**Background**

Contract sprayers and larger farms treat fields too wet, steep or small for a tractor. They need a battery-powered agricultural spraying drone that travels on a pick-up and works all day, stopping only for liquid and fresh batteries. The maker supplies components and machines to agriculture. It has its own tooling and lines for plastics, castings, sheet, tube, machining, coating and electronics, and regular suppliers of forgings, rubber, composites, motors and sensors. It plans 30,000 aircraft a year.

**Goals**

- Carry 40 L (40 kg) of liquid.
- Hover 18 minutes empty and 7 minutes full on one battery.
- Spray up to 12 L/min, with drops between 50 and 300 µm.
- Know in flight how much liquid is left.
- Follow terrain, see obstacles ahead and behind, and work at night.
- Fold and unfold by hand without tools, and report any arm that isn't locked.
- Change the battery in seconds without tools. Take the tank out for cleaning with one simple tool.

**Constraints**

- Battery: the existing 52 V, 30 Ah pack, 12 kg, with a body 83 x 310 x 294 mm, that stands upright and plugs in from above.
- Mass ready to fly, without liquid: 60 kg at most, for two people to lift.
- Thrust: at least 1.5 times the full weight, at every corner.
- If one motor stops, the aircraft must still come down under control.
- Ready to fly: within a 3.5 m square, propellers included.
- Folded: within 1.3 x 1.2 x 1.0 m.
- Landing jolts of 3 g with a full tank. It must stand full on ground that slopes 15 degrees sideways.
- Daily washing with high-pressure water, to IPX6K. Wetted parts must withstand crop-protection liquids.

## Design

**What 90 kg in the air asks for**

I budget 50 kg with the battery, so take-off is at 90 kg, or 883 N. The tank sits ahead of the battery, which puts about 55% of the full weight on the front: some 243 N for each front corner if there are four. With the reserve asked for, a corner needs 365 N. The pack holds 52 x 30 = 1,560 Wh, so seven minutes full allows 13.4 kW at most.

**Four corners, two propellers on each**

Four single propellers of 1.75 m would fill the 3.5 m square. They would hover on the least power, but one stopped motor drops a corner. Eight propellers in a flat ring of that width could be 0.97 m each. They sweep the same 5.9 m² as four discs of 1.37 m, but need eight arms, hinges and locks.

I choose four arms with two counter-rotating propellers on each, 1,372 mm across. The ideal hover power is 4 x 221^1.5 / √(2 x 1.225 x 1.48) = 6.9 kW. At about 58% overall efficiency that becomes 12 kW. The price is that the lower propeller works in the upper one's wake.

**Motors and blades**

Each propeller sits directly on an outrunner with a 100 x 33 stator, 48 rpm/V. A gearbox would add wear and noise for a speed that this motor already runs at. Average full hover takes 8 N m, a front motor about 8.8, and the motor is rated at 10. An arm's full thrust is 425 N, which takes 8 x 425 / 221 = 15.4 N m against a peak of 16. That margin is thin.

Stator, magnets and bearings are bought. Carrier, bell and base are needed 240,000 times a year, so they are die-cast in A380 and machined only at seats, faces and holes. Both bearing seats are cut in one chucking. The two bases are the same casting, turned over, and together they clamp the arm tube.

Blades are moulded in PA6-GF30 and swing on 10 mm shoulder bolts, so they straighten by themselves and fold for transport. A blade of about 200 g pulls some 3 kN at 2,100 rpm. Over a neck of 41 x 5.7 mm that is 13 MPa of plain tension. With bending I estimate 28 MPa, still to be tested. The hub is forged in 7075, and a clamp plate ties the bolts' heads together.

**Arms that fold past each other**

The front arms reach 760 mm and fold back by 118 degrees, below the side beams' middle. The rear arms reach 700 mm and fold forward by 135 degrees, above it. Plug-in arms would pack smaller, but they would open power, signal and liquid lines at every trip.

Full thrust bends an arm with 425 x 0.676 = 287 N m at the mouth of its root. A 50 x 46 carbon tube has a section modulus of 3,480 mm³, so it sees 83 MPa. The tube is bonded into a die-cast root and pegged by two screws.

A solid 12 mm pin carries the root between the ears of a fork. The fork's neck is open on one side for the cables and carries the arm's whole moment, so it is gravity die-cast in A356, which is tougher than A380. A threaded collar could lock the joint, but it takes several turns and its thread lies open to spray. I use a lever that draws a wire bail over centre, by 2.5 mm, and an acetal catch that secures the lever.

The rear rotors lean, so their thrust has a part that tries to fold the arm: about 32 N at 0.7 m, or 22 N m. Two spring packs pull with 295 N each, 78.5 mm from the pivot: 46 N m. So thrust can't fold the arm. A sensor reports the bail only when it is hooked and drawn tight.

Folded, an arm would have only its weight and the hinge's friction to keep it on its rest, and could swing out at a bystander. So each has a hook-and-loop strap, 25 x 440 mm, screwed to the side beam. It goes round the tube, which takes about 350 mm at a front arm, and closes on itself by hand. In flight it stays wound up on the beam.

**A frame with a hole for the tank**

Two side beams and two cross beams form a ring, and the tank hangs through it. A central plate with the tank below would need longer legs. The beams are extruded 6061 boxes, 62 x 20 mm, with 2 mm webs and 4 mm flanges. If one beam took an arm's whole 425 x 0.802 = 341 N m, its plain section would see 56 MPa, and about 65 MPa beside a screw hole in the lower flange. Cleats inside the corners take the forks' M6 screws, and 8 mm spring pins carry the shear.

The skids are bent 28 x 1.5 tube. A level 3 g landing puts 2,650 N on the legs, and the front pair takes about 58% of it, or 770 N each. The front foot's middle lies 90 mm behind the leg's lower bend, which gives 69 N m and 88 MPa.

**Weighing the liquid without losing the tank**

A level gauge alone misreads when the aircraft pitches. So the blow-moulded HDPE tank rests on three load cells, and in steady flight only two hoses and a cable touch it besides. Straps would press on the cells and spoil the reading. Instead, a moulded keeper on each side beam puts two pegs into blind sockets of the tank, with just over 2 mm of room before they stop a lift. A 3 g jolt, less the weight of the 46 kg tank, gives 2 x 46 x 9.81 / 4 = 226 N a peg. At 34 mm from the beam that is 15 MPa in the peg.

**From the sump to the drops**

Pressure nozzles tie drop size to flow. Spinning discs let speed set it, so one hangs under each rear rotor. Each has its own pump, for 6 L/min. A magnet drives the impeller through a closed cup, so no shaft seal is wetted.

At 9,000 rpm the 40 mm impeller's tips run at 18.8 m/s, which should give about 1.9 bar. I estimate the losses to the disc at 1.85 bar, so there is almost nothing to spare.

At 6 L/min and 3,800 rpm, throwing the liquid off a 46 mm radius takes 0.1 x 398 x 0.046² = 0.084 N m. A motor rated at 0.08 would fall 5% short, so I take one 8 mm longer, rated at 0.1 and with a peak of 0.25. It fits the rod's head without widening it.

**Power, signals and hoses through the knuckle**

At peak the eight motors draw 8 x 77 = 616 A. The battery socket is rated at 800 A and feeds a heavy-copper board in the tail. Each arm has two 25 mm² cores, so 154 A is 6.2 A/mm² at worst. Cables, and the hose in the rear arms, pass a 42 mm opening in the hinge and lie in a loose spiral in the tube, which gives length as the arm folds. The arms have no fuses of their own. The pack's fuse and the controllers' limits protect them, but one shorted controller could blow that fuse and stop all eight motors. Each controller needs its own, which isn't in the model yet.

Nose and tail bays are moulded tubs with foam seals, grommets and membrane vents. Radars, cameras, lights, antennas, flow meter and connectors are bought.

**Building and servicing it**

The frame comes first, then forks, skids, load cells, rails and straps. Arms arrive complete with motors, and their cables are pulled in before bases and covers close. Tail, nose and tank follow, then propellers and spray rods. The battery slides down two rails and latches. To free the tank, one undoes two hose couplings, one cable plug and a single M4 screw in each keeper.

**Check against the brief**

- Payload: 40 kg met. The tank should hold about 43 L, to be measured.
- Hover: missed empty, to be tested full. 1,560 / 5,100 h = 18.4 minutes empty and 7.8 full, but both run the pack flat. With a tenth kept in reserve they fall to 16.5 and 7.0, and the empty target is missed. Keeping it takes 1,404 / 0.3 = 4,680 W, or about 3 kg less aircraft, if measurement bears out the 58% efficiency; failing that, would the buyer accept 16.5 minutes?
- Mass: met at the 50 kg budget. First aircraft to be weighed.
- Thrust: met by torque, about 1.7 at the front corners, but not shown by voltage. 365 N takes about 1,950 rpm, or 41 V before losses at some 530 A if all four corners give it, so the pack's sag near empty must be worked out.
- One motor stopped: missed for now. Half a pair's thrust is 212 N against 243 N at a full front corner. A lone rotor in clean air gives more, but perhaps not enough until some liquid is sprayed. So the flight controller must shift load: at 212 N there, the other front corner gives 274 N and the rear one on that side about 236, as the front rotors stand 1.21 times as far from the middle. Both are well below 425. Yaw and the lone motor's heat have to be worked out.
- Flow of 12 L/min: to be tested, as the pump's head is at its limit. If it falls short, the pumps must turn faster. Each disc takes 0.084 N m of the 0.1 that its motor is rated at.
- Drops: missed at the fine end, the rest to be tested. I expect 65 µm up to 1.4 L/min a disc, and 270 µm at 6 L/min, so fine drops are not to be had at full flow. Nor is the range's 50 µm end at any flow: it takes about 20,800 rpm. The buyer must say whether 65 µm, at low flow only, will do; if not, the discs need faster motors. At 1.4 L/min and 16,000 rpm the liquid takes 0.083 N m, which leaves the motor 0.017 for the air's drag on the disc.
- Liquid left: met by the load cells. Accuracy to be tested.
- Terrain, obstacles and night work: radars ahead and behind, cameras and spotlights are fitted. Range to be tested.
- Folding by hand and lock report: met. A strap ties each folded arm to the frame. Transport on rough roads is to be tested, and so is the wound-up strap's hold in flight, as a loose one could reach a rear propeller.
- Battery and tank changes: met as to tools, with a latch for the battery and a 3 mm hex key for the tank. The battery change is still to be timed.
- Size: met, about 2.8 x 3.2 m open and 1.1 x 1.0 x 0.9 m folded.
- Landing: the legs' tube holds by calculation on level ground, with 88 MPa against a yield of about 275. Landings on one foot are to be tested. The rear load cell takes about 35% of the full tank, or 48 kg at 3 g, against a rating of 50, which is thin, so it needs a higher rating or an overload stop. The tank's sockets need a drop test when full, and its wall must be gauged there, because blowing thins it.
- Slope: met. The front feet stand 211 mm from the middle and the centre of mass about 520 mm up, so it tips at 22 degrees.
- IPX6K: to be tested. Vents and lock sensors are rated IP67, which doesn't cover jets, so they must be replaced by types that do.
- Crop-protection liquids: HDPE, PP, acetal and FKM are chosen for the main wetted parts. The cap's EPDM seals and silicone valve swell in oily solvents and must change to FKM. Soak tests are still to be done.

**Not to be sold while one dead motor can drop it**

Besides the smaller changes named above, the model below lacks two things: a proven way to shift load when a motor stops, with a fuse for each controller, and the 3 kg less for hover time. Both hold up its release; only the one for hover time falls away if the buyer accepts 16.5 minutes.

design.py (build123d, millimetres) builds the pieces and their assembly, and ends with product, the parts list, where each made piece names the folder of its shop programs. Its other words: bodies: what moves as one, the first standing still; joins: how the copies of a body hold; joints: a tree, each at 0 in the pose drawn; stops: copies that meet at the end of a range; cables: drawn only; order: each copy with the way it comes from, and how far; show: about six seconds of the product at work; limbs: a latch, tab or flap that bends as part of its piece; carries: the load of its use; yearly: how many are made in a year; spec: the ratings, loads, sizes and flows of such a product; drives: what moves each axis; tools: tool points with their payload; balances: it walks, flies, swims or balances. Part 1 of 5:

FILE: design.py
"""Coaxial crop-spraying drone: four folding arms, eight rotors, a 40 L tank and two spinning-disc atomizers."""
import math

from build123d import *


PITCH = {2.5: 0.45, 3: 0.5, 4: 0.7, 5: 0.8, 6: 1, 8: 1.25, 10: 1.5, 12: 1.5, 16: 1.5}  # ISO 261 threads: coarse, and from M12 fine
STOCK, POURED_STOCK, FORGED_STOCK = 0.5, 1, 1.2  # left on die-cast, gravity-cast and forged faces that are machined
WALL = 2.5  # moulded housings
SKIN = 2  # moulded covers
WALL_BLEND, SKIN_BLEND, SEAT_BLEND = WALL / 2, SKIN / 2, 0.5  # inside corners of mouldings; the last where another piece lies close by
SHUT_OFF = 3  # degrees that a die's halves lean where they close on each other
TUBE_PLAY, LEAD_IN = 0.1, 0.6  # of tubes in their sockets
PILOT, CLEAR = 2.8, 3.8  # holes for ST3.5 tapping screws

# Frame. Its coordinates: x along the side beams, y to the left, z square to both.
FRAME_HEIGHT, FRAME_TILT = 544, 10  # it slopes down to the nose
FRAME_REAR, FRAME_FRONT, FRAME_HALF = -244, 372, 182
BEAM_HIGH, BEAM_WIDE = 62, 20
BEAM_WEB, BEAM_FLANGE = 2, 4
BEAM_TOP, FRAME_INSIDE = BEAM_HIGH / 2, FRAME_HALF - BEAM_WIDE
FORK_SCREWS = [(d, z) for d in (89.5, 101) for z in (-17, 17)]  # from the frame's corner, and above its middle
FORK_PLATE, FORK_LEG = 7, 111
FORK_PINS, FORK_PIN_D = [(95, z) for z in (-6.5, 6.5)], 8  # spring pins through fork, web and cleat take the arm's moment in shear, 7 kN a leg
CLEAT_LEG, CLEAT_HIGH, CLEAT_WALL, CLEAT_PORTS = 108, 53.4, 7, (52, 70)
FORK_PIN_LONG = FORK_PLATE + BEAM_WEB + CLEAT_WALL
BAR_X, BAR_SCREWS = -76, (22, -8)  # weighing bar
CELL_X, CELL_SCREWS, CELL_HIGH = 250, (38, 50), 11  # load cells
CELL_BORE_D, CELL_SEAT = 8, CELL_HIGH - 4.4  # DIN 974 counterbores for M4 keep a cell's screws clear of the full tank's shoulder
CLIP_X = (-10, 130)  # cable clips under the side beams
RESTS = {"front": (200, 42, -90), "rear": (-98, 46, 112)}  # buffers for the folded arms: place on the side beam, reach, direction
REST_OUT, REST_R, REST_SCREWS = 59, 13, (-11, 11)
STRAPS, STRAP_WIDE = {"front": (3, -12), "rear": (-28, 12)}, 25  # they tie the folded arms down: place of each one's screw on the side beam
RIVET_HOLE, RIVET_HEAD, RIVET_THREAD = 6, 0.5, (-5.5, -10)  # M4 blind rivet nuts in the webs
SLEEVE = (6, 4.2, BEAM_WIDE - BEAM_WEB)  # keeps a bolt through a beam from crushing it
BAY_BOLTS, LEAD_Y = 42, 14  # the tubs' bolts and the battery socket's posts, each side of the cross beams' middle
POST_D, POST_FLAT, POST_END = 16, 6, 38  # copper posts, whose flat ends are screwed onto the power board's terminals
CONNECTOR_X, CONNECTOR_SCREWS, CONNECTOR_SIZE = 58, (-22, 22), (70, 14, 25)  # the front arms' plugs, under the side beams

# Landing gear. Corners of the skid's centre line in the aircraft's x and z, rear to front.
SKID_D, SKID_WALL, SKID_BEND, SKID_SPLAY = 28, 1.5, 56, 6.5
SKID_CORNERS = [(-380, 120), (-373, 14), (-216, 14), (-109, 131), (153, 131), (264, 14), (380, 14), (412, 121)]
SKID_FEET, SKID_DRAIN = ((1, 2), (5, 6)), 4.2  # the corners that each foot lies between, and the drain hole under it
LEG_X, LEG_Y = (-221, 345), 161  # where the legs meet the frame
LEG_START, LEG_BOLT, LEG_SOCKET, LEG_SOCKET_WIDE = 16, 44, 64, 35
LEG_PLATE = 7
CROSSBAR_D, CROSSBAR_BEND, CROSSBAR_END, CROSSBAR_DOWN = 18, 72, 60, (260, 160)  # down the rear and the front leg
TEE_FLOOR, TEE_BOLT, TEE_LONG = 17, 32, 44

# Arms: 1 front right, 2 front left, 3 rear left, 4 rear right.
FRONT_ARM = dict(corner=FRAME_FRONT, root=356, reach=760, open=(63, 8), folded=(178, -8), lean=1.5, rest="front")  # directions: heading, rise
REAR_ARM = dict(corner=FRAME_REAR, root=-236, reach=700, open=(132, -2), folded=(2, 12), lean=8.5, rest="rear")  # lean: rotor axis, backward
ARMS = {1: (FRONT_ARM, -1), 2: (FRONT_ARM, 1), 3: (REAR_ARM, 1), 4: (REAR_ARM, -1)}
TUBE_D, TUBE_BORE = 50, 46

# Hinge. Its coordinates: x along the arm from the stop faces, y to the side that the arm folds to.
STOP_OUT = 42  # stop faces, from the frame
PIVOT_Y, PIVOT_D, PIVOT_HEAD, PIVOT_KEY = 42, 12, 5, 6
PIVOT_STUD, PIVOT_WASHER = (10, 16), (20, 10.5, 2)  # ISO 7089
KNUCKLE_HALF, KNUCKLE_D, FRICTION_T = 26, 24, 1
FRICTION_PEGS, FRICTION_PEG = (-8.5, 8.5), (2, 2.5)  # keep a friction plate on the knuckle while the arm goes in
EAR_IN, EAR_OUT, EAR_R = KNUCKLE_HALF + FRICTION_T, 35, 14
EAR_MILLED = (-17, 29)  # the ears are flat from this x and y on
STOP_WALL, STOP_EDGE, CABLE_WAY, WAY_EASED = 6, 26.5, 42, 1.4
SOCKET_D, SOCKET_LONG, TUBE_START, ROOT_BOLT_X, BOND = 56, 84, 5, 62, 0.1
LEVER_PIN, LINK_PIN, BAIL_END = (24, -39), (38, -36.5), (-STOP_WALL - 2, -36.5)  # the pull passes 2.5 inside the lever's pin: over centre
HOOK_HALF, HOOK_TIP, HOOK_LIP, LUG_HALF = 11.9, -41.7, 2, 4
BAIL_D, BAIL_HALF, BAIL_BEND, BAIL_LONG, BAIL_THREAD = 4, 14, 6, 63, 10
LINK_D, LINK_HALF, LINK_FLAT, LOCK_SPRING = 7.95, 19, 3, 7.2
LEVER_BACK, LEVER_TAIL, GRIP_FROM = -49.5, 122, 90
CATCH_SEAT, CATCH_SCREW, CATCH_LEAF, CATCH_HALF, CATCH_BARB = -34, 72, (79, 80.5), 3, 1.2  # the lever's safety catch
DETECTOR_SIZE, DETECTOR_GAP, DETECTOR_SCREWS = (4, 6, 24), 0.8, (-8, 8)  # it senses the bail, which lies this close only when it is hooked and drawn tight
DETECTOR_Y, SIDE_WAY_X = BAIL_END[1] + BAIL_D / 2 + DETECTOR_GAP + DETECTOR_SIZE[1] / 2, -29

# Arm tip. Its coordinates: x along the arm, z the rotor axis.
BASE_TOP, BASE_FLOOR, BASE_GAP, BASE_WALL, BASE_DRAFT = 44, 5, 0.2, 3, 1.5
BASE_X, BASE_HALF, COLLAR_END, TUBE_END = (-44, 40), 33, -190, -45
CLAMP_EARS, CLAMP_EAR_HIGH = [(-174, 33), (-96, 33), (62, 14)], 8
KEY_X, LIGHT_X, LIGHT_SCREWS, PAD_TOP = -110, -152, 20, 32
ESC_SCREWS, LEAD_WAY = [(-28, 20), (28, 20)], 18
MAST_D, MAST_BORE, MAST_SEAT, MAST_COLLAR, MAST_END = 18, 14, 28, 2.5, 158
SPRAY_MAST_END, MAST_GROOVE = 200, 158  # the rear masts reach on into the spray rods
MAST_PEG, PEG_D = 172, 5  # a peg in each half of the rod enters a cross hole of the mast
COVER_R, COVER_MOUTH, COVER_SCREW, COVER_WELL, COVER_ARCH = 83, 58, 68, 9, 58
UPPER_COVER, LOWER_COVER = (33, 60), (41, 71)  # where the wall turns in, and its end

# Motor, from its mounting face: stator 100 x 33, bearings 6805.
STATOR_D, STATOR_BORE, STATOR_Z, TEETH, POLES = 100, 70, (15, 48), 36, 42
BELL_D, BELL_BORE, BELL_Z = 110, 106, (57, 60.5)
SHAFT_D, SHAFT_BORE, SHAFT_FLANGE = 25, 20, 30
SHAFT_CAP_HIGH = 4  # an end cap shuts each upper shaft against rain and wash water
BEARING_D, BEARING_WIDE, BEARING_Z = 37, 7, (3, 44)
CARRIER_D, CARRIER_PILOT, CARRIER_TOP = 73, 42, BEARING_Z[1] + BEARING_WIDE
PILOT_LONG, PILOT_DEEP = 2, 2.2
CARRIER_SPIGOT, CARRIER_DRUM, BELL_SEAT = CARRIER_PILOT / 2 - 0.025, STATOR_BORE / 2 - 0.03, BELL_BORE / 2 - 0.03  # radii, with their play
BEARING_SEAT = BEARING_D / 2 - 0.01  # radius, N7
BELL_BOSS, BELL_LEAD = 14.2, 0.6
CLIP_GROOVE, CLIP_Z, SHAFT_RELIEF = (23.9, 1.3), BEARING_Z[0] - 1.4, 24.6  # groove for DIN 471 25 x 1.2
MOTOR_SCREW_R, MOTOR_DOWEL = 27, (27, 0)
HUB_SCREW_R, HUB_SCREW_ANGLES, HUB_T = 23, (60, 120, 240, 300), 12
HUB_BOSS = (13.6, 6.5)  # carries a blade bolt's thread on into a vent of the bell
FLANGE_HIGH, FLANGE_NIP, HUB_BORE = 8, 0.03, 22  # the hub's screws clamp the shaft's flange between hub and bell
CLAMP_PLATE_T, WASHER_T = 3, 1.1
BOLT_D, BOLT_SHOULDER, BOLT_SUNK = 10, 25, 5.5  # a blade bolt's shoulder stands in the hub; the clamp plate ties its head to the other bolt's

# Propeller. Blade rows: from the bolt, leading edge, chord, thickness, pitch angle, rise.
BLADE_BOLT, BLADE_EYE, BLADE_ROOT, BLADE_SEAT = 40, 38, 12, 28
BLADE_THICK = 5.8  # of the eye's rim; it and the rows are as thick as moulds sound
BLADE_ROWS = [(3, 18, 36, 5.7, 0, 0), (20, 20, 41, 5.7, 0, 0), (36, 21, 46, 6.3, 3, 0), (56, 22, 54, 6.3, 11, 0), (82, 23, 66, 6.3, 18, 0.5), (112, 26, 80, 6.3, 20.5, 1.5),
              (150, 27, 88, 6.3, 20, 3), (200, 26, 86, 6.3, 18, 5), (260, 24, 79, 6.3, 15.5, 7.5), (330, 21, 70, 6.2, 13.5, 10.5), (400, 18, 61, 5.8, 12, 13.5),
              (470, 15, 53, 5, 10.5, 16.5), (540, 13, 45, 4, 9.5, 20), (595, 10, 38, 3.1, 8.5, 23), (626, 6, 31, 2.4, 8, 25), (646, -2, 20, 1.8, 8, 26)]
BLADE_NOSE, BLADE_TAIL = 1.2, 0.9  # lands at the edges
# Sections: along the chord, then the share of the thickness in the aerofoil and in the neck. The thin tail keeps the aerofoil's mass near its lift.
BLADE_SHAPE = [(0, 0, 0), (0.03, 0.55, 0.6), (0.1, 0.9, 0.94), (0.22, 1, 0.99), (0.38, 0.95, 1), (0.56, 0.58, 1), (0.76, 0.2, 0.99), (0.9, 0.06, 0.94), (0.97, 0.02, 0.6), (1, 0, 0)]
BLADE_STACK = BLADE_ROOT + 2 * WASHER_T + CLAMP_PLATE_T
BLADE_Z = BASE_TOP + BELL_Z[1] + HUB_T + WASHER_T + BLADE_ROOT / 2
BLADE_ANGLES = {1: (62, 100), 2: (9, 17), 3: (3, 120), 4: (107, 19)}  # upper and lower propeller, from the arm

# Spray rod, in the arm tip's coordinates.
ROD_D, ROD_TOP, ROD_KNEE = 34, -145, -250
HEAD_X, HEAD_D, HEAD_Z = -72, 68, (-378, -322)
SPINNER_D, SPINNER_LONG, FEED_R, ROD_GAP = 36, 50, 25, 0.2
ROD_SCREWS = [*((x, z) for z in (-156, -190) for x in (-21, 21)), (20, -246), (HEAD_X - 38, -358), (HEAD_X + 38, -358)]
ROD_BOSS = {1: 3.5, -1: 10.5}  # on the lid and on the shell
HEAD_HOLES = [(0, 16), (FEED_R, 6)]  # for the shaft and the feed nozzle
VALVE_D, VALVE_HIGH = 11, 26  # the feed nozzle's body
DISC_D, DISC_Z = 92, -392

# Nose and tail: x outward from the cross beam. Outlines from above (one half) and from the side.
NOSE = dict(rim=43, tub_plan=[(0, 63), (60, 110), (98, 108), (124, 80)], tub_side=[(-20, 90), (-20, -52), (14, -76), (86, -76), (150, -10), (150, 90)],
            tub_end=[(135, 90), (135, -12), (84, -76)], hood_plan=[(-52, 126), (60, 126), (120, 106), (165, 50)],
            hood_side=[(-80, 0), (-80, 103), (25, 116), (133, 116), (190, 0)], hood_end=[(150, 0), (150, 66), (76, 116)], ears=[(-36, 133), (50, 133), (172, 36)],
            board=(22, 102, 70, -48), posts=[(27, 65), (97, 65)], vent=(78, 48))
TAIL = dict(rim=39, tub_plan=[(0, 63), (56, 107), (82, 104), (101, 70)], tub_side=[(-20, 90), (-20, -66), (40, -66), (75, -45), (134, 90)],
            tub_end=[(130, 90), (130, -6), (80, -66)], hood_plan=[(-50, 160), (0, 160), (86, 110), (104, 72)],
            hood_side=[(-80, 0), (-80, 86), (39, 65), (130, 41), (130, 0)], hood_end=[(185, 0), (185, 46), (125, 90)], ears=[(-32, 167), (46, 143), (111, 45)],
            board=(14, 83, 66, -12), posts=[(19, 58), (78, 60)], vent=(24, 0))
BAY_R, EAR_HALF = 10, 6
SEAL_T, SEAL_FITTED, SEAL_WIDE, UPSTAND = 3, 2, 4.5, (1.8, 5)  # closed-cell EPDM under a hood's edge, outside an upstand of the shelf
POWER_D, SIGNAL_D, LEAD_D, THIN_D = 8.5, 5.5, 4, 3  # cables; the first is one core of 25 mm2 in thin-wall silicone, ISO 6722
GROMMET_HOLE, LEAD_HOLE, VENT_HOLE = 24, 16, 6.4  # the cables' plugs pass the first two
GROMMET_WAYS = dict(signal=((0, 6), SIGNAL_D), thin=((6.3, 5.3), THIN_D), power=((5.2, -3), POWER_D))  # those off the middle come in pairs
RADAR_X, RADAR_SIZE, RADAR_HIGH, RADAR_SCREWS = 89, (68, 112), 108, (18, 36)
GIMBAL_AT, SPOTLIGHT_AT, STEREO_SCREWS = (143, 14), (52, -8), (58, 22)
SPOTLIGHT_STUD = 10  # hollow; its nut passes the plug
GNSS_AT, SOCKET_NOTCH = (2, 102), (-19, 64)
TRAY_POST, TRAY_T, TRAY_HOLE = 35, 1.5, 3.4
FLIGHT_BOARD, FLIGHT_SCREWS, MODULE_Y, MODULE_SCREWS = (76, 46), (34, 19), 46, 20
BOARD_T, POWER_BOARD_T, TERMINAL_HIGH = 1.6, 3.2, 6
PIN_PITCH, PIN_HOLE, BATTERY_PINS, ARM_PINS = 2.54, 1.5, 9, 5  # press-fit terminals, by their rows: 9 A a pin
BATTERY_TERMINAL, ARM_TERMINALS = (27, LEAD_Y), dict(rear=[(47, 52), (63, 57)], front=[(70, 26), (70, 42)])  # left side; plus, then minus

# Battery and tank, as they stand in the aircraft.
BATTERY_X, BATTERY_HALF, BATTERY_Z, BATTERY_HEAD = (-178, -95), 155, (368, 662), 636
RAIL_WIDE, RAIL_HIGH, RAIL_FOOT, RAIL_SCREWS = 30, 13, 535, (552, 584)
SOCKET_TOP, PLUG_GAP, CONTACT_FLOAT = 618, 1.5, 1  # the pack hangs on its rails alone, and its sprung contacts follow the blades
SOCKET_BLADES, BLADE_SIZE, DATA_PINS = [(x, y) for x in (-20, -10) for y in (-22, 22)], (4, 24, 20), [(x, y) for x in (-18, -12) for y in (-3, 3)]  # from the pack's back
LATCH_REACH, LATCH_TRAVEL, LATCH_HALF = 4.5, 5.5, 7  # the pack's latch, under the foot of the left rail
TANK_WALL = 2.5
TANK_SEAT = BEAM_TOP + CELL_HIGH + 3  # the shoulder, above the frame's middle
PAD_HALF, PAD_POCKET, PAD_PLAY = (30, 7), 8, 1.5  # the front load pads stand in pockets of the shoulder and keep the tank from sliding
KEEPER_X, KEEPER_PEGS, KEEPER_PLATE = 135, (-30, 30), (90, 30, 6.5)  # a keeper on each side beam, abreast of the full tank's centre of mass
KEEPER_D, KEEPER_LONG, KEEPER_VENT, KEEPER_HOLES = 20.2, 54, 6, (21, 20)  # its pegs, and their holes in the outer and the inner web
TANK_SOCKET_D, TANK_SOCKET_DEEP, TANK_SOCKET_RISE = 32, 26, 4  # clear of the pegs all round, so that the cells carry all the weight; most above, where a full tank sags
TANK_BACK, BELLY_HALF, SUMP_HALF = -22, 146, 45
BELLY_FRONT = [(250, 298), (312, 415)]
NECK_AT, NECK_D, NECK_TOP = (108, 100), 106, 752.5
BAYONET_Z, BAYONET_HALF, BAYONET_DEEP = 742, 10, 3.5  # where the lugs of neck and cap meet
CAP_D, CAP_Z = 122, (733, 761)
GASKET, GASKET_FITTED = (106, 100, 3), 2  # closed-cell EPDM, one under and one over the strainer's rim
PUMP_AT, PUMP_SCREW_R, PUMP_SCREW_ANGLES, PUMP_OUTLET = (14, 211), 31, (55, 125, 235, 305), (15, 13, 33)  # outlet: off the axis, height, length
PUMP_PORT, IMPELLER_BACK, PUMP_SPLIT, MAGNET_Z, PUMP_FACE = 22, 15.5, 22, 26, 57
PUMP_COVER_X, PUMP_COVER_Z, PUMP_COVER_HALF, COVER_RIBS = -58, (248, 509), 151, range(271, 376, 26)
COVER_POSTS, METER_Z, METER_SCREWS, METER_PORTS = [(y, z) for y in (-88, 88) for z in (310, 492)], 335, 42, 28
ADAPTER_Z, ADAPTER_SIZE, ADAPTER_SCREWS = 474, (110, 36), (50, 13)
LID_PLAN, LID_TOP, LID_SCREWS, LID_WAYS = (62, 430, 498), 29, (70, 464), dict(feed=-42, pump=21, meter=0, gauge=42)  # the adapter board's lid: half width, from, to
HOSE_D, PUMP_HOSE_D, HOSE_EXIT = 8, 10, (-38, 488)  # hoses 8 x 6 and 10 x 8
CABLE_EXIT, PANEL_THREAD, PANEL_OUT, HOSE_PLUG = (HOSE_EXIT[0], 455), 16, 9, 13  # couplings in the pump cover's sides
DRAIN_X, DRAIN_HOLE, DRAIN_THREAD = 12, 16, 12
BELLY_GROOVES, SHOULDER_GROOVE, GROOVE_SIZE = ((135, 190), (345, 395, 440)), (-30, 200, 76), (14, 2, 68)  # upright and level ones; along the frame; width, depth and draft


# ---------------------------------------------------------------- features that the pieces share
CUT, KEEP = Mode.SUBTRACT, Mode.INTERSECT
SIDE = Plane.XZ  # outlines in x and z, drawn toward -y
X, Y, Z = Vector(1, 0, 0), Vector(0, 1, 0), Vector(0, 0, 1)
BOTH = (-1, 1)


def polar(r, degrees):
    return r * math.cos(math.radians(degrees)), r * math.sin(math.radians(degrees))


def tan(degrees):
    return math.tan(math.radians(degrees))


def spot(place, *point):
    """Where a point of a placed piece lies."""
    return (place * Pos(*point)).position


def way(place, direction):
    """Where a direction of a placed piece points."""
    return spot(place, *direction) - place.position


def seat(point, out):
    """The place of a screw or nut that bears at the point, its head toward out."""
    return Location(Plane(Vector(point), z_dir=Vector(out)))


def rect(x0, x1, y0, y1, r=0):
    return [(x0, y0, r), (x1, y0, r), (x1, y1, r), (x0, y1, r)]


def mirrored(half):
    """The whole of an outline that is symmetric about its first axis."""
    return [*half, *((p[0], -p[1], *p[2:]) for p in reversed(half))]


def inset(corners, by):
    """The outline moved inward; its corner radii follow."""
    points = [Vector(p[0], p[1]) for p in corners]
    turn = math.copysign(1, sum(a.cross(b).Z for a, b in zip(points, points[1:] + points[:1])))
    moved = []
    for k, p in enumerate(points):
        a, b = (p - points[k - 1]).normalized(), (points[(k + 1) % len(points)] - p).normalized()
        q = p + Z.cross(a + b) * (turn * by / (1 + a.dot(b)))
        r = corners[k][2] if len(corners[k]) > 2 else 0
        moved.append((q.X, q.Y, r and max(r - by * turn * math.copysign(1, a.cross(b).Z), 0.4)))
    return moved


def outline(corners, plane=Plane.XY):
    """A sketch through corners (x, y) or (x, y, radius)."""
    with BuildSketch(plane) as sketch:
        with BuildLine():
            Polyline(*[p[:2] for p in corners], close=True)
        make_face()
        for x, y, r in (p for p in corners if len(p) > 2 and p[2]):
            fillet(sketch.vertices().sort_by_distance((x, y, 0))[0], r)
    return sketch.sketch


def prism(corners, z0, z1, draft=0, mode=Mode.ADD, plane=Plane.XY):
    """Extrudes the outline from z0 to z1; it narrows on the way by the draft angle."""
    base = outline(corners, plane.offset(z0))
    if draft:
        loft([base, outline(inset(corners, abs(z1 - z0) * tan(draft)), plane.offset(z1))], ruled=True, mode=mode)
    else:
        extrude(base, amount=z1 - z0, dir=plane.z_dir, mode=mode)


def turned(profile, mode=Mode.ADD, plane=Plane.XY, at=(0, 0)):
    """Revolves a profile of (r, z) about the plane's normal."""
    origin = plane.from_local_coords((*at, 0))
    revolve(outline(profile, Plane(origin, plane.x_dir, -plane.y_dir)), Axis(origin, plane.z_dir), mode=mode)


def post(at, d, z0, z1, draft=0, mode=Mode.ADD, plane=Plane.XY):
    """A round boss or hole of diameter d at z0, which narrows toward z1 by the draft angle."""
    turned([(0, z0), (d / 2, z0), (d / 2 - abs(z1 - z0) * tan(draft), z1), (0, z1)], mode, plane, at)


def round_peg(at, d, long, draft, nose, mode=Mode.ADD, plane=Plane.XY):
    """A drafted peg or blind hole with a rounded end, below the plane; its diameter is d where it passes the plane."""
    turned([(0, 1), (d / 2 + tan(draft), 1), (d / 2 - long * tan(draft), -long, nose), (0, -long)], mode, plane, at)


def ring(outside, inside, z0, z1, mode=Mode.ADD, plane=Plane.XY):
    turned(rect(inside / 2, outside / 2, z0, z1), mode, plane)


def hexagon(across_flats, z0, z1, mode=Mode.ADD):
    prism([polar(across_flats / math.sqrt(3), 60 * k) for k in range(6)], z0, z1, mode=mode)


def hole(at, along, d, depth, kind="drill", deep=None):
    """A drilled, reamed or tapped hole; deep is the length of a blind thread."""
    return dict(at=Vector(at), along=Vector(along), d=d, depth=depth, kind=kind, deep=deep)


def drill(holes):
    for h in holes:
        r, depth = h["d"] / 2, h["depth"]
        core = r - PITCH[h["d"]] / 2 if h["kind"] == "tap" else r
        mouth = [(r + 0.4, 0), (r, 0.4)] if h["kind"] == "ream" else [(r, 0)]
        wall = [(r, h["deep"]), (core, h["deep"]), (core, depth)] if h["deep"] else [(r, depth)]
        turned([(0, 0), *mouth, *wall, (0, depth + 0.6 * core)], CUT, Plane(h["at"], z_dir=h["along"]))


def rounded_block(radius, wall, *views):
    """A convex body from its outlines in two or three views, all edges rounded; with a wall, the room inside it."""
    with BuildPart() as block:
        for k, (corners, plane, *span) in enumerate(views):
            prism(inset(corners, radius), *(span or (-1000, 1000)), mode=KEEP if k else Mode.ADD, plane=plane)
        offset(amount=radius - wall, kind=Kind.ARC)
    return block.part


def moulded_box(plan, z0, z1, wall, radius):
    """Drafted, and open at z0. Its roof meets the walls in the radius outside, and in half the wall inside."""
    with BuildPart() as box:
        prism(plan, z0, z1, 1)
        fillet(box.edges().group_by(Axis.Z)[-1], radius)
        with BuildPart(mode=CUT) as room:
            prism(inset(plan, wall), z0, z1 - wall, 1)
            fillet(room.edges().group_by(Axis.Z)[-1], wall / 2)
    return box.part


def blend(builder, radius):
    """Rounds the corners that the last feature has made."""
    fillet(builder.edges(Select.NEW), radius)


def end_view(half):
    """The whole of an outline that is symmetric about its second axis."""
    return [*half, *((-p[0], *p[1:]) for p in reversed(half))]


def four(x, y):
    return [(a * x, b * y) for a in BOTH for b in BOTH]


def flatted(d, flat, z0, z1, mode=Mode.ADD):
    """A shaft, or its hole, with a flat for the torque."""
    with BuildSketch(Plane.XY.offset(z0)) as section:
        Circle(d / 2)
        with Locations((flat + d / 2, 0)):
            Rectangle(d, d, mode=CUT)
    extrude(section.sketch, amount=z1 - z0, mode=mode)


# ---------------------------------------------------------------- frame
FRAME = Pos(0, 0, FRAME_HEIGHT) * Rot(0, FRAME_TILT, 0)
UP, AHEAD = way(FRAME, Z), way(FRAME, X)
BEAM_OUTSIDE = rect(-BEAM_WIDE / 2, BEAM_WIDE / 2, -BEAM_TOP, BEAM_TOP, 1.5)
BEAM_INSIDE = rect(BEAM_WEB - BEAM_WIDE / 2, BEAM_WIDE / 2 - BEAM_WEB, BEAM_FLANGE - BEAM_TOP, BEAM_TOP - BEAM_FLANGE, 0.4)
RAIL_X = sum(BATTERY_X) / 2


def on_frame(x, z):
    """A point of the frame's side view, in the aircraft's x and z."""
    p = spot(FRAME, x, 0, z)
    return p.X, p.Z


def in_frame(x, z):
    """A point of the aircraft's side view, in the frame's x and z."""
    p = spot(FRAME.inverse(), x, 0, z)
    return p.X, p.Z


def web_hole(x, z, face, d, depth=BEAM_WEB + 1):
    return hole((x, face * BEAM_WIDE / 2, z), -Y * face, d, depth)


def sleeved_holes(x, z, face):
    return [web_hole(x, z, face, SLEEVE[0] + 0.1), web_hole(x, z, -face, 4.5)]


def flange_hole(x, face, d, kind="drill"):
    return hole((x, 0, face * BEAM_TOP), -Z * face, d, BEAM_FLANGE + 3, kind)


def corner_holes(start, end, outer):
    return [h for x, inward in ((start, 1), (end, -1)) for h in (*(web_hole(x + inward * d, z, outer, 6.6) for d, z in FORK_SCREWS),
                                                                 *(web_hole(x + inward * d, z, outer, FORK_PIN_D) for d, z in FORK_PINS),
                                                                 *(flange_hole(x + inward * d, -1, 4.5) for d in CLEAT_PORTS))]


def side_beam_holes(side):
    return [*corner_holes(FRAME_REAR, FRAME_FRONT, side),
            *(h for z in BAR_SCREWS for h in sleeved_holes(BAR_X, z - PAD_POCKET, side)),
            *(flange_hole(CELL_X - d, 1, 4, "tap") for d in CELL_SCREWS),
            *(h for x in KEEPER_PEGS for h in (web_hole(KEEPER_X + x, 0, side, KEEPER_HOLES[0]), web_hole(KEEPER_X + x, 0, side, KEEPER_HOLES[1], BEAM_WIDE + 1))),
            web_hole(KEEPER_X, 0, side, RIVET_HOLE),
            *(flange_hole(x, -1, 4, "tap") for x in CLIP_X),
            *(web_hole(CONNECTOR_X + x, 0, side, RIVET_HOLE) for x in CONNECTOR_SCREWS),
            *(web_hole(x, z, side, RIVET_HOLE) for x, z in STRAPS.values()),
            *(web_hole(x + dx, z, side, RIVET_HOLE) for x, _, direction in RESTS.values() for dx, z in (polar(r, direction) for r in REST_SCREWS)),
            *(web_hole(*in_frame(RAIL_X, z), -side, RIVET_HOLE) for z in RAIL_SCREWS)]


def cross_beam_holes(rear):
    holes = [*corner_holes(-FRAME_HALF, FRAME_HALF, 1),
             *(flange_hole(s * (FRAME_HALF - CLEAT_PORTS[1]), 1, 4.5) for s in BOTH),
             *(h for s in BOTH for h in sleeved_holes(s * BAY_BOLTS, 8, -1))]
    if rear:  # the socket's posts and the rear radar
        holes += [h for s in BOTH for h in (web_hole(s * LEAD_Y, 0, 1, POST_D + 2, BEAM_WIDE + 1), flange_hole(s * 12, -1, 4, "tap"))]
    return holes


def mitred_beam(start, end, outer, holes):
    y = outer * BEAM_WIDE / 2
    with BuildPart() as beam:
        prism(BEAM_OUTSIDE, start, end, plane=Plane.YZ)
        prism(BEAM_INSIDE, start, end, mode=CUT, plane=Plane.YZ)
        prism([(start - 10, 2 * y), (end + 10, 2 * y), (end - 30, -2 * y), (start + 30, -2 * y)], -40, 40, mode=KEEP)
        drill(holes)
    return beam.part


def make_side_beam(side):
    return mitred_beam(FRAME_REAR, FRAME_FRONT, side, side_beam_holes(side))


def make_cross_beam(rear):
    return mitred_beam(-FRAME_HALF, FRAME_HALF, 1, cross_beam_holes(rear))


def cleat_section():
    """An angle that lies inside both beams, with a rib for each upright screw."""
    a, b, rib = BEAM_WEB, BEAM_WEB + CLEAT_WALL, BEAM_WIDE - BEAM_WEB - 0.4
    leg = [(CLEAT_LEG, a, 2), (CLEAT_LEG, b, 2), *(p for d in CLEAT_PORTS[::-1] for p in ((d + 4.5, b, 1), (d + 4.5, rib, 2), (d - 4.5, rib, 2), (d - 4.5, b, 1)))]
    return [(a, a, 1), *leg, (b, b, 4), *((y, x, r) for x, y, r in reversed(leg))]


CLEAT_HOLES = [h for along, across in ((X, Y), (Y, X)) for h in (
    *(hole(along * d + across * BEAM_WEB + Z * z, across, 6, CLEAT_WALL + 3, "tap") for d, z in FORK_SCREWS),
    *(hole(along * d + across * BEAM_WEB + Z * z, across, FORK_PIN_D, CLEAT_WALL + 3) for d, z in FORK_PINS),
    *(hole(along * d + across * BEAM_WIDE / 2 + Z * s * CLEAT_HIGH / 2, -Z * s, 4, 14, "tap", 11) for d, s in ((CLEAT_PORTS[0], -1), (CLEAT_PORTS[1], -1), (CLEAT_PORTS[1], 1))))]


def make_corner_cleat():
    with BuildPart() as cleat:
        prism(cleat_section(), -CLEAT_HIGH / 2, CLEAT_HIGH / 2)
        drill(CLEAT_HOLES)
    return cleat.part


BAR_SECTION = end_view([(6, BEAM_TOP, 1), (6, 17, 1), (2.5, 15, 2), (2.5, -2, 2), (5, -3.5, 1), (5, -12.5, 1)])
BAR_HOLES = [*(hole((0, s * FRAME_INSIDE, z), -Y * s, 4, 15, "tap", 12) for s in BOTH for z in BAR_SCREWS),
             *(hole((0, -d, BEAM_TOP), -Z, 4, 10, "tap", 7) for d in CELL_SCREWS)]


def make_weighing_bar():
    with BuildPart() as bar:
        prism(BAR_SECTION, -FRAME_INSIDE, FRAME_INSIDE, plane=SIDE)
        drill(BAR_HOLES)
    return bar.part


def rivet_nut_hole(at):
    """A screw's hole, with a recess for the rivet nut's head."""
    post(at, 4.6, 0, WALL, mode=CUT)
    post(at, 7.6, 0, RIVET_HEAD, mode=CUT)


def make_battery_rail():
    """y is the height above the floor; z points from the side beam into the battery's groove."""
    plan = rect(-RAIL_WIDE / 2, RAIL_WIDE / 2, RAIL_FOOT, BATTERY_HEAD, 6)
    with BuildPart() as rail:
        add(moulded_box(plan, 0, RAIL_HIGH, WALL, 2))  # the small radius leaves a flat for the pack's pawl
        for y in RAIL_SCREWS:
            post((0, y), 13, RAIL_HIGH - 1, 0, 2)
            blend(rail, WALL_BLEND)
            post((0, y), 9, RAIL_HIGH, WALL, 2, CUT)
            rivet_nut_hole((0, y))
    return rail.part


def make_arm_rest(end):
    y = RESTS[end][1]
    plan = end_view([(9, -20, 7), (23, y + 20, 17)])
    with BuildPart() as rest:
        prism(plan, 0, 8, 1)
        prism(inset(plan, WALL), 8, WALL, 1, CUT)
        for wall, mode in ((0, Mode.ADD), (WALL, CUT)):
            r = REST_R - wall
            with BuildSketch(Plane.XZ.offset(-y)):
                with BuildLine():
                    Polyline((0, REST_OUT + r), (0, 0), (r + 2, 0), (r, REST_OUT))
                    RadiusArc((r, REST_OUT), (0, REST_OUT + r), -r)
                make_face()
            revolve(axis=Axis((0, y, 0), Z), mode=mode)
        for z in REST_SCREWS:
            rivet_nut_hole((0, z))
    return rest.part


# ---------------------------------------------------------------- landing gear
def skid_place(side):
    """The skid's own plane: x along the frame, y up from the frame's underside."""
    return FRAME * Pos(0, side * LEG_Y, -BEAM_TOP) * Rot(90 + side * SKID_SPLAY, 0, 0)


SKID_LINE = [Vector(x, (z + BEAM_TOP) / math.cos(math.radians(SKID_SPLAY))) for x, z in (in_frame(*p) for p in SKID_CORNERS)]
LEGS = [Plane((x, 0, 0), Z, foot - Vector(x, 0)) for x, foot in zip(LEG_X, (SKID_LINE[0], SKID_LINE[-1]))]  # rear, front; z runs down the leg
SKID_PATH = [LEGS[0].from_local_coords((0, 0, LEG_START)), *SKID_LINE, LEGS[1].from_local_coords((0, 0, LEG_START))]
SKID_HOLES = [h for leg, down in zip(LEGS, CROSSBAR_DOWN) for h in (hole(leg.from_local_coords((SKID_D / 2, 0, LEG_BOLT)), -leg.x_dir, 5.2, SKID_D + 1),
                                                                    hole(leg.from_local_coords((0, SKID_D / 2, down)), -leg.y_dir, 4.2, SKID_D + 1))]
FEET = [Plane((SKID_LINE[a] + SKID_LINE[b]) / 2, Z, SKID_LINE[b] - SKID_LINE[a]) for a, b in SKID_FEET]  # y points to the ground
SKID_HOLES += [hole(foot.from_local_coords((0, SKID_D / 2, 0)), -foot.y_dir, SKID_DRAIN, SKID_WALL + 1) for foot in FEET]


def bent_tube(path, radius, d, wall, holes):
    with BuildPart() as tube:
        with BuildLine() as line:
            FilletPolyline(*path, radius=radius)
        with BuildSketch(Plane(path[0], z_dir=Vector(path[1]) - Vector(path[0]))):
            Circle(d / 2)
            if wall:
                Circle(d / 2 - wall, mode=CUT)
        sweep(path=line.line)
        drill(holes)
    return tube.part


def make_skid():
    return bent_tube(SKID_PATH, SKID_BEND, SKID_D, SKID_WALL, SKID_HOLES)


def leg_place(n):
    return skid_place(ARMS[n][1]) * LEGS[n < 3].location


def corner_faces(n):
    """The frame's corner at arm n and, for its side and its end face, the way along it and the way out of it."""
    arm, side = ARMS[n]
    lengthwise, sideways = AHEAD * math.copysign(1, arm["corner"]), Y * side
    return spot(FRAME, arm["corner"], side * FRAME_HALF, 0), [(-lengthwise, sideways), (-sideways, lengthwise)]


def leg_screws(n):
    corner, faces = corner_faces(n)
    return [corner + along * d - out * BEAM_WIDE / 2 - UP * (BEAM_TOP + LEG_PLATE) for along, out in faces for d in CLEAT_PORTS]


def leg_underside(n):
    """The frame's underside as the leg socket sees it."""
    return Plane((0, 0, 0), z_dir=way(leg_place(n).inverse(), -UP))


def leg_socket_casting(n):
    corner, ((a, _), (b, _)) = corner_faces(n)
    back = leg_place(n).inverse()
    gusset = [spot(back, *(corner + a * x + b * y - UP * BEAM_TOP)) for x, y in ((2, 2), (78, 2), (78, 19), (40, 40), (19, 78), (2, 78))]
    half = LEG_SOCKET_WIDE / 2 + (LEG_BOLT + 10) * tan(1)
    with BuildPart() as socket:
        prism(inset([(p.X, p.Y, 5) for p in gusset], -0.6), -30, 40, 2)
        prism(rect(-150, 150, -150, 150), 0, LEG_PLATE, mode=KEEP, plane=leg_underside(n))
        prism(rect(-half, half, -half, half, 14), -10, LEG_SOCKET, 1)
        prism(rect(-150, 150, -150, 150), 0, -40, mode=CUT, plane=leg_underside(n))
        turned([(0, -12), (11.6, -12), (12.3, LEG_START), (SKID_D / 2 - 1, LEG_START), (SKID_D / 2 - 0.3, LEG_SOCKET), (0, LEG_SOCKET)], CUT)
    return socket.part


def leg_socket_holes(n):
    back = leg_place(n).inverse()
    return [*(hole(spot(back, *p), way(back, UP), 4.5, LEG_PLATE + 1) for p in leg_screws(n)), hole((LEG_SOCKET_WIDE / 2 + 0.1, 0, LEG_BOLT), -X, 5.2, LEG_SOCKET_WIDE + 1)]


def make_leg_socket(n):
    r = SKID_D / 2 + TUBE_PLAY
    with BuildPart() as socket:
        add(leg_socket_casting(n))
        turned([(0, LEG_START), (r, LEG_START), (r, LEG_SOCKET - LEAD_IN), (r + LEAD_IN, LEG_SOCKET), (0, LEG_SOCKET)], CUT)
        drill(leg_socket_holes(n))
    return socket.part


TEE_SEATS = {"-Y": (SKID_D + 2 * TUBE_PLAY, 0, -45, Plane.ZX), "+Y": (SKID_D + 2 * TUBE_PLAY, 0, 45, Plane.ZX), "+X": (CROSSBAR_D + 2 * TUBE_PLAY, TEE_FLOOR, 70, Plane.YZ)}
TEE_DRAFT = 0.7


def tee_seat(pull):
    """The room for a tube; the crossbar's is blind."""
    d, start, end, plane = TEE_SEATS[pull]
    with BuildPart() as room:
        turned([(0, start), (d / 2, start, SEAT_BLEND if start else 0), (d / 2 + abs(end - start) * tan(TEE_DRAFT), end), (0, end)], plane=plane)
    return room.part


def make_crossbar_tee():
    """The leg passes along y; the crossbar comes in along x."""
    leg, bar = SKID_D / 2 + TUBE_PLAY, CROSSBAR_D / 2 + TUBE_PLAY
    with BuildPart() as tee:
        turned([(0, -18.5), (leg + WALL, -18), (leg + WALL, 18), (0, 18.5)], plane=Plane.ZX)
        turned([(0, 0), (bar + WALL, 0), (bar + WALL, TEE_LONG), (0, TEE_LONG)], plane=Plane.YZ)
        blend(tee, WALL_BLEND)
        for s in BOTH:
            post((0, 0), 10, s * leg, s * (leg + 3), 3)
            post((TEE_BOLT, 0), 10, s * (bar - 1), s * (bar + 3), 3)
        for pull in TEE_SEATS:
            add(tee_seat(pull), mode=CUT)
        for x in (0, TEE_BOLT):
            post((x, 0), 4.4, -20, 20, mode=CUT)
    return tee.part


def tee_place(n):
    """On the leg, its branch square to the skid's plane."""
    leg = leg_place(n)
    inward = way(leg, X) * ARMS[n][1]
    return Location(Plane(spot(leg, 0, 0, CROSSBAR_DOWN[n < 3]), inward, inward.cross(way(leg, Z))))


def crossbar_place(front):
    p = tee_place(2 if front else 3).position
    return Location(Plane((p.X, 0, p.Z), AHEAD, UP))


def crossbar_ends(front):
    return [crossbar_place(front).inverse() * tee_place(n) for n in ((1, 2) if front else (4, 3))]


def crossbar_path(front):
    right, left = crossbar_ends(front)
    return [spot(right, TEE_FLOOR + 0.5, 0, 0), spot(right, CROSSBAR_END, 0, 0), spot(left, CROSSBAR_END, 0, 0), spot(left, TEE_FLOOR + 0.5, 0, 0)]


def crossbar_holes(front):
    return [hole(spot(end, TEE_BOLT, 0, CROSSBAR_D / 2), way(end, -Z), 4.5, CROSSBAR_D + 1) for end in crossbar_ends(front)]


def make_crossbar(front):
    return bent_tube(crossbar_path(front), CROSSBAR_BEND, CROSSBAR_D, SKID_WALL, crossbar_holes(front))


# ---------------------------------------------------------------- arm hinge and lock
def heading(angles, side):
    level, rise = polar(1, angles[1])
    return Vector(*polar(level, side * angles[0]), rise)


def hinge_place(arm, side):
    out = heading(arm["open"], side)
    return Location(Plane(spot(FRAME, arm["root"], side * FRAME_HALF, 0) + out * STOP_OUT, out, out.cross(heading(arm["folded"], side))))


def tip_place(arm, side):
    out, (level, rise) = heading(arm["open"], side), polar(1, arm["lean"])
    return Location(Plane(spot(hinge_place(arm, side), arm["reach"], 0, 0), out, Vector(level, 0, rise).cross(out) * side))


HINGE = {n: hinge_place(*ARMS[n]) for n in ARMS}
TIP = {n: tip_place(*ARMS[n]) for n in ARMS}
FORK_WINDOW, WINDOW_HALF, WINDOW_FLARE = -46, 25, 6  # the neck is open to this side, for the cables
NECK_BACK, NECK_EDGE, CORE_BACK = -112, (-31, -42), -130  # its walls end on a slant there: at the stop wall, and at the back
NECK_ROOM, NECK_ROOM_HALF = 24.5, 26.5  # its hollow, toward the ears and across
NECK_SIDE = Plane((POURED_STOCK, NECK_EDGE[0], 0), Z, Vector(POURED_STOCK - NECK_BACK, NECK_EDGE[0] - NECK_EDGE[1]).cross(Z))


def upward(n):
    """1 if the hinge's z points up, else -1."""
    return math.copysign(1, way(HINGE[n], Z).Z)


def corner_plane(n):
    """The frame's corner as the fork sees it; the frame fills the plane's first quadrant."""
    corner, ((a, _), (b, _)) = corner_faces(n)
    back = HINGE[n].inverse()
    return Plane(spot(back, *corner), way(back, a), way(back, a.cross(b)))


def fork_screws(n, places=FORK_SCREWS):
    corner, faces = corner_faces(n)
    return [(corner + along * d + UP * z + out * FORK_PLATE, out) for along, out in faces for d, z in places]


def fork_room():
    """The neck's hollow, out to the slanted edge of its walls."""
    with BuildPart() as room:
        prism(rect(2 * FORK_WINDOW, NECK_ROOM, -NECK_ROOM_HALF, NECK_ROOM_HALF, 2), -STOP_WALL, CORE_BACK, -1, plane=Plane.YZ)
        split(bisect_by=NECK_SIDE, keep=Keep.BOTTOM)
    return room.part


def hook_room(top=-STOP_WALL):
    """The die reaches the hook's back through the window."""
    with BuildPart() as room:
        prism(inset(rect(HOOK_TIP, 0, -HOOK_HALF - 2, HOOK_HALF + 2), (top + STOP_WALL) * tan(SHUT_OFF)), top, CORE_BACK, -SHUT_OFF, plane=Plane.YZ)
    return room.part


def sill_level(n, z):
    """The x at which the window's edge meets the frame's face."""
    frame = corner_plane(n)
    return (frame.origin - Vector(0, FORK_WINDOW, z)).dot(frame.x_dir) / frame.x_dir.X


def ear_root(n, y, z):
    """The point of the plate's back that lies under an ear's root."""
    frame, p = corner_plane(n), Vector(0, y, z)
    return p + X * ((frame.origin - p).dot(frame.y_dir) - FORK_PLATE) / frame.y_dir.X + frame.y_dir * FORK_PLATE

def fork_casting(n):
    """A hollow neck with two ears, on a plate that wraps round the frame's corner; it is drawn along the arm."""
    corner, faces = corner_faces(n)
    back, frame = HINGE[n].inverse(), corner_plane(n)
    (a, b), (c, d) = [sorted((spot(back, *(corner + along * far + UP * z)) for z in (-25, 25)), key=lambda p: p.Z) for (along, _), far in zip(faces, (FORK_LEG, FORK_LEG + 30))]
    edge = max(a, b, key=lambda p: p.Y)
    plate = [(edge.Y + 2, a.Z), (edge.Y + 2, b.Z), (56, max(37.5, b.Z - 3)), (-50, 36), (d.Y, d.Z), (c.Y, c.Z), (-50, -36), (56, min(-37.5, a.Z + 3))]
    sill = [Vector(sill_level(n, s * WINDOW_HALF), FORK_WINDOW, s * WINDOW_HALF) for s in BOTH]
    mouth = [Vector(0, FORK_WINDOW, p.Z - s * p.X * tan(WINDOW_FLARE)) for p, s in zip(sill, BOTH)]
    window = [NECK_SIDE.to_local_coords(p) for p in sill + mouth[::-1]]
    with BuildPart() as fork:
        prism(inset(plate, -3), -170, 0, 1.5, plane=Plane.YZ)
        prism([(-FORK_PLATE, -FORK_PLATE, 4), (200, -FORK_PLATE), (200, FORK_LEG), (-FORK_PLATE, FORK_LEG)], -120, 120, mode=KEEP, plane=frame)
        prism([(2 * edge.X, edge.Y - edge.X * tan(1)), (0, edge.Y + edge.X * tan(1)), (0, 200), (2 * edge.X, 200)], -120, 120, mode=CUT)  # the gate is trimmed here
        loft([outline(rect(NECK_EDGE[0], 28.5, -30.5, 30.5, 2), Plane.YZ.offset(POURED_STOCK)), outline(rect(NECK_EDGE[1], 30.5, -32.5, 32.5, 2), Plane.YZ.offset(NECK_BACK))], ruled=True)
        for s in BOTH:
            with BuildPart():  # an ear
                prism([(NECK_BACK, 25.5), (0, PIVOT_Y - EAR_R - 0.4), (EAR_R, PIVOT_Y - EAR_R, 11), (EAR_R, PIVOT_Y + EAR_R, 11), (NECK_BACK, PIVOT_Y + EAR_R + 2.2)], s * 20, s * 40)
                prism([(EAR_R, s * (EAR_IN - POURED_STOCK)), (EAR_R, s * (EAR_OUT + POURED_STOCK)), (NECK_BACK, s * (EAR_OUT + 2.5)), (NECK_BACK, s * (EAR_IN - 2.5))], -60, 0, mode=KEEP, plane=SIDE)
        prism([(p.X, p.Y) for p in window], 0, 40, mode=CUT, plane=NECK_SIDE)
        add(fork_room(), mode=CUT)
        add(hook_room(), mode=CUT)
        with BuildPart():  # the hook fills the bail's bends, so that the wire is pulled, not bent
            prism(mirrored([(-STOP_WALL, HOOK_HALF, BAIL_BEND - BAIL_D / 2), (POURED_STOCK, HOOK_HALF - 0.2)]), 28, 50, plane=SIDE)
            prism(rect(HOOK_TIP - 1, BAIL_END[1] - BAIL_D / 2 - 0.1, -7.5, 7.5), -STOP_WALL, -STOP_WALL - HOOK_LIP, 5, plane=Plane.YZ)  # its lip
            add(hook_room(POURED_STOCK), mode=KEEP)
        post((0, 0), CABLE_WAY + 1, POURED_STOCK, -STOP_WALL - 0.1, 4, CUT, Plane.YZ)
        prism(rect(0, 300, 0, 300), -150, 150, mode=CUT, plane=frame)
    return fork.part


def fork_holes(n):
    back, up = HINGE[n].inverse(), upward(n)
    return [*(hole(spot(back, *at), way(back, -out), 6.6, FORK_PLATE + 1) for at, out in fork_screws(n)),
            *(hole(spot(back, *at), way(back, -out), FORK_PIN_D, FORK_PLATE + 1) for at, out in fork_screws(n, FORK_PINS)),
            *(hole((0, DETECTOR_Y, z), -X, 3, STOP_WALL + 2, "tap") for z in DETECTOR_SCREWS), hole((SIDE_WAY_X, 30, 0), -Y, 24, 6),
            hole((0, PIVOT_Y, -up * EAR_OUT), Z * up, PIVOT_D, 2 * EAR_OUT + 2, "ream")]


def ease_cable_way(d, inward):
    """Takes the edge off where the cables bend over it."""
    turned([(0, 0), (d / 2 + WAY_EASED, 0), (d / 2 - 1, inward * (WAY_EASED + 1)), (0, inward * (WAY_EASED + 1))], CUT, Plane.YZ)


def make_fork(n):
    with BuildPart() as fork:
        add(fork_casting(n))
        prism(rect(0, 2, -50, STOP_EDGE), -40, 40, mode=CUT)  # stop face
        prism(rect(0, 20, 20, 60), -EAR_IN, EAR_IN, mode=CUT)
        prism([(EAR_MILLED[1], -EAR_IN, 3), (70, -EAR_IN), (70, EAR_IN), (EAR_MILLED[1], EAR_IN, 3)], EAR_MILLED[0], 20, mode=CUT, plane=Plane.YZ)
        for s in BOTH:
            prism(rect(-EAR_R, 20, 20, 60), s * EAR_OUT, s * 40, mode=CUT)
        ease_cable_way(CABLE_WAY + 0.6, -1)
        drill(fork_holes(n))
    return fork.part


def socket_radius(x):
    return SOCKET_D / 2 + (SOCKET_LONG - x) * tan(0.8)


ROOT_PAD, ROOT_FACED = TUBE_BORE / 2 + 10, 29  # a screw from each side pegs the bonded tube, and ends flush with its bore


def root_casting():
    """A socket for the arm tube, with the stop flange, the knuckle on two gussets and the lever's lug."""
    with BuildPart() as root:
        turned([(0, 1), (socket_radius(1), 1), (SOCKET_D / 2, SOCKET_LONG), (0, SOCKET_LONG)], plane=Plane.YZ)
        for s in BOTH:
            with BuildPart():
                prism([(-STOCK - 0.6, 0), (-STOCK, s * 30), (4.5, s * 30), (5.1, 0)], -40, 40, plane=SIDE)
                prism([(-31.5, 0), (-30.5, s * 30, 5), (22, s * 30, 3), (32, s * 21, 3), (32.5, 0)], -5, 10, mode=KEEP, plane=Plane.YZ)
            post((0, PIVOT_Y), KNUCKLE_D + 1, 0, s * (KNUCKLE_HALF + STOCK), 1)
            with BuildPart():
                prism([(2, 8), (56, 8), (56, 20), (5, PIVOT_Y + 10.5), (2, PIVOT_Y)], s * 16, s * 25.5, 2)
                prism([(0, s * 17.5), (60, s * 19), (60, s * 30), (0, s * 30)], -60, 0, mode=KEEP, plane=SIDE)
            prism([(8, -26), (LEVER_PIN[0] - 6.5, LEVER_PIN[1] - 6.5, 6), (LEVER_PIN[0] + 6.5, LEVER_PIN[1] - 6.5, 6), (LEVER_PIN[0] + 6.5, -26)], 0, s * LUG_HALF, 3)
            post((ROOT_BOLT_X, 0), 13, s * 24, s * ROOT_PAD, 5)
            prism(rect(CATCH_SCREW - 5, CATCH_LEAF[1] + 1, CATCH_SEAT, -26), 0, s * LUG_HALF, 1)
        for s in BOTH:
            post((0, PIVOT_Y), PIVOT_D - 0.8, s * 27, 0, 2, CUT)
        turned([(0, -3), (CABLE_WAY / 2, -3), (CABLE_WAY / 2, 0), (CABLE_WAY / 2 + 0.5, TUBE_START), (TUBE_D / 2 - 1.5, TUBE_START), (TUBE_D / 2 - 0.2, SOCKET_LONG), (0, SOCKET_LONG)], CUT, Plane.YZ)
    return root.part


ROOT_HOLES = [hole((0, PIVOT_Y, KNUCKLE_HALF), -Z, PIVOT_D, 2 * KNUCKLE_HALF + 2, "ream"), hole((*LEVER_PIN, LUG_HALF), -Z, 5.2, 2 * LUG_HALF + 1),
              *(hole((ROOT_BOLT_X, 0, s * ROOT_PAD), -Z * s, 5, 10, "tap") for s in BOTH), hole((CATCH_SCREW, CATCH_SEAT, 0), Y, 3, 7.5, "tap", 6.5),
              *(hole((x, PIVOT_Y, s * KNUCKLE_HALF), -Z * s, FRICTION_PEG[0], FRICTION_PEG[1] + 0.5) for s in BOTH for x in FRICTION_PEGS)]


def make_arm_root():
    r = TUBE_D / 2 + BOND
    with BuildPart() as root:
        add(root_casting())
        prism(rect(-3, 0, -40, ROOT_FACED), -40, 40, mode=CUT)  # stop face
        for s in BOTH:
            post((0, PIVOT_Y), KNUCKLE_D + 2, s * KNUCKLE_HALF, s * 30, mode=CUT)
        turned([(0, TUBE_START), (r, TUBE_START), (r, SOCKET_LONG - LEAD_IN), (r + LEAD_IN, SOCKET_LONG), (0, SOCKET_LONG)], CUT, Plane.YZ)
        ease_cable_way(CABLE_WAY, 1)
        drill(ROOT_HOLES)
    return root.part


PIVOT_SHOULDER, PIVOT_TIP = 0.5 - 2 * EAR_OUT, -2 * EAR_OUT - PIVOT_STUD[1]
PIVOT_PROFILE = [(0, PIVOT_TIP), (PIVOT_STUD[0] / 2 - 1, PIVOT_TIP), (PIVOT_STUD[0] / 2, PIVOT_TIP + 1), (PIVOT_STUD[0] / 2, PIVOT_SHOULDER), (PIVOT_D / 2 - 0.6, PIVOT_SHOULDER), (PIVOT_D / 2 - 0.025, PIVOT_SHOULDER + 1),
                 (PIVOT_D / 2 - 0.025, -0.3), (PIVOT_D / 2 + 0.3, 0), (10, 0), (10, PIVOT_HEAD - 0.6), (9.4, PIVOT_HEAD), (0, PIVOT_HEAD)]


def make_pivot_pin():
    """Solid through both ears: full thrust bends it with 155 MPa. Its lock nut draws the ears onto the friction plates."""
    with BuildPart() as pin:
        turned(PIVOT_PROFILE)
        hexagon(PIVOT_KEY, 1, PIVOT_HEAD, CUT)
    return pin.part


def make_washer(outside, inside, thick):
    with BuildPart() as washer:
        ring(outside, inside, 0, thick)
    return washer.part


def make_friction_plate():
    """Its bevelled rim leads the knuckle in between the ears."""
    r, bore, (d, long) = KNUCKLE_D / 2 - 1.5, PIVOT_D / 2 + 0.1, FRICTION_PEG
    with BuildPart() as plate:
        turned([(bore, 0), (r, 0), (r, FRICTION_T - 0.3), (r - 1, FRICTION_T), (bore, FRICTION_T)])
        for x in FRICTION_PEGS:
            turned([(0, 0), (d / 2 + 0.045, 0), (d / 2 + 0.045, 0.6 - long), (d / 2 - 0.2, -long), (0, -long)], at=(x, 0))
    return plate.part


LEVER_HALF, LEVER_PARTING = 7.3, LEVER_BACK + 1.5
CATCH_SLOT = rect(CATCH_LEAF[0] - 0.3, CATCH_LEAF[1] + 6, -CATCH_HALF - 0.7, CATCH_HALF + 0.7)
LEVER_HOLES = [hole((*LEVER_PIN, LEVER_HALF), -Z, 5, 2 * LEVER_HALF + 1), hole((LINK_PIN[0] + 0.3, LINK_PIN[1], LEVER_HALF), -Z, 8.6, 2 * LEVER_HALF + 1)]


def lever_casting():
    """A channel that straddles the root's lug; a pip stops it on the socket."""
    back, (x, y) = -LEVER_BACK, LEVER_PIN
    with BuildPart() as lever:
        plan = rect(x - 6.5, LEVER_TAIL, -LEVER_HALF, LEVER_HALF, 1)
        prism(plan, -LEVER_PARTING, back, plane=SIDE)
        prism(plan, -LEVER_PARTING, 29.8, 1.2, plane=SIDE)
        prism([(x - 8, -60), (x - 8, -38), (x - 2, -29, 3), (46, -29, 6), (84, 7 - back, 10), (130, 7 - back), (130, -60)], -10, 10, mode=KEEP)
        prism(rect(0, LEVER_TAIL - 2.5, -LUG_HALF - 0.9, LUG_HALF + 0.9), 29, back - WALL, 2, CUT, SIDE)
        prism(rect(0, x + 3.5, -LUG_HALF - 0.3, LUG_HALF + 0.3), 45, back, mode=CUT, plane=SIDE)
        post((60, 0), 5.6, back - 1, socket_radius(57.5), 1.5, plane=SIDE)
        prism(CATCH_SLOT, back - WALL, back, 2, CUT, SIDE)
    return lever.part


def make_lock_lever():
    with BuildPart() as lever:
        add(lever_casting())
        drill(LEVER_HOLES)
    return lever.part


CATCH_ROOT, CATCH_TIP = CATCH_SEAT - WALL, LEVER_BACK - 6


def make_lock_catch():
    """A leaf that snaps through the lever's back as it shuts; a thumb pushes it outward along the arm to free the lever."""
    (a, b), under, heel = CATCH_LEAF, LEVER_BACK - 0.2, CATCH_LEAF[1] + 1.1
    with BuildPart() as catch:
        prism([(CATCH_SCREW - 4, CATCH_SEAT), (CATCH_SCREW - 4, CATCH_ROOT), (a, CATCH_ROOT, 0.8), (a, under), (a - CATCH_BARB, under), (a - CATCH_BARB, under - 1), (a + 0.3, CATCH_TIP), (b, CATCH_TIP),
               (b, CATCH_ROOT, 0.8), (heel + 2, CATCH_ROOT), (heel + 2, CATCH_SEAT + 3), (heel, CATCH_SEAT + 3), (heel, CATCH_SEAT)], -CATCH_HALF, CATCH_HALF, 0.5)
        post((CATCH_SCREW, 0), 3.2, -CATCH_SEAT - 1, -CATCH_ROOT, mode=CUT, plane=SIDE)
    return catch.part


def make_lever_sleeve():
    inside = rect(LEVER_BACK, LEVER_BACK + 7, -LEVER_HALF, LEVER_HALF)
    with BuildPart() as sleeve:
        prism([(y, z, 2.5) for y, z, _ in inset(inside, -2.2)], GRIP_FROM, LEVER_TAIL + 2, 1, plane=Plane.YZ)
        fillet(sleeve.edges().group_by(Axis.X)[-1], 1.5)
        prism(inside, GRIP_FROM, LEVER_TAIL, 0.6, CUT, Plane.YZ)  # stretched over the lever
    return sleeve.part


LINK_HOLES = [hole((LINK_FLAT, 0, s * BAIL_HALF), -X, 4.2, LINK_D) for s in BOTH]
LINK_PROFILE = mirrored([(0, LINK_HALF), (LINK_D / 2 - 0.5, LINK_HALF), (LINK_D / 2, LINK_HALF - 0.5)])
LINK_SEAT = BAIL_HALF - 5


def make_link_shaft():
    with BuildPart() as shaft:
        turned(LINK_PROFILE)
        for s in BOTH:
            prism(rect(LINK_FLAT, 5, -5, 5), s * LINK_SEAT, s * 20, mode=CUT)  # seats of the nuts
        drill(LINK_HOLES)
    return shaft.part
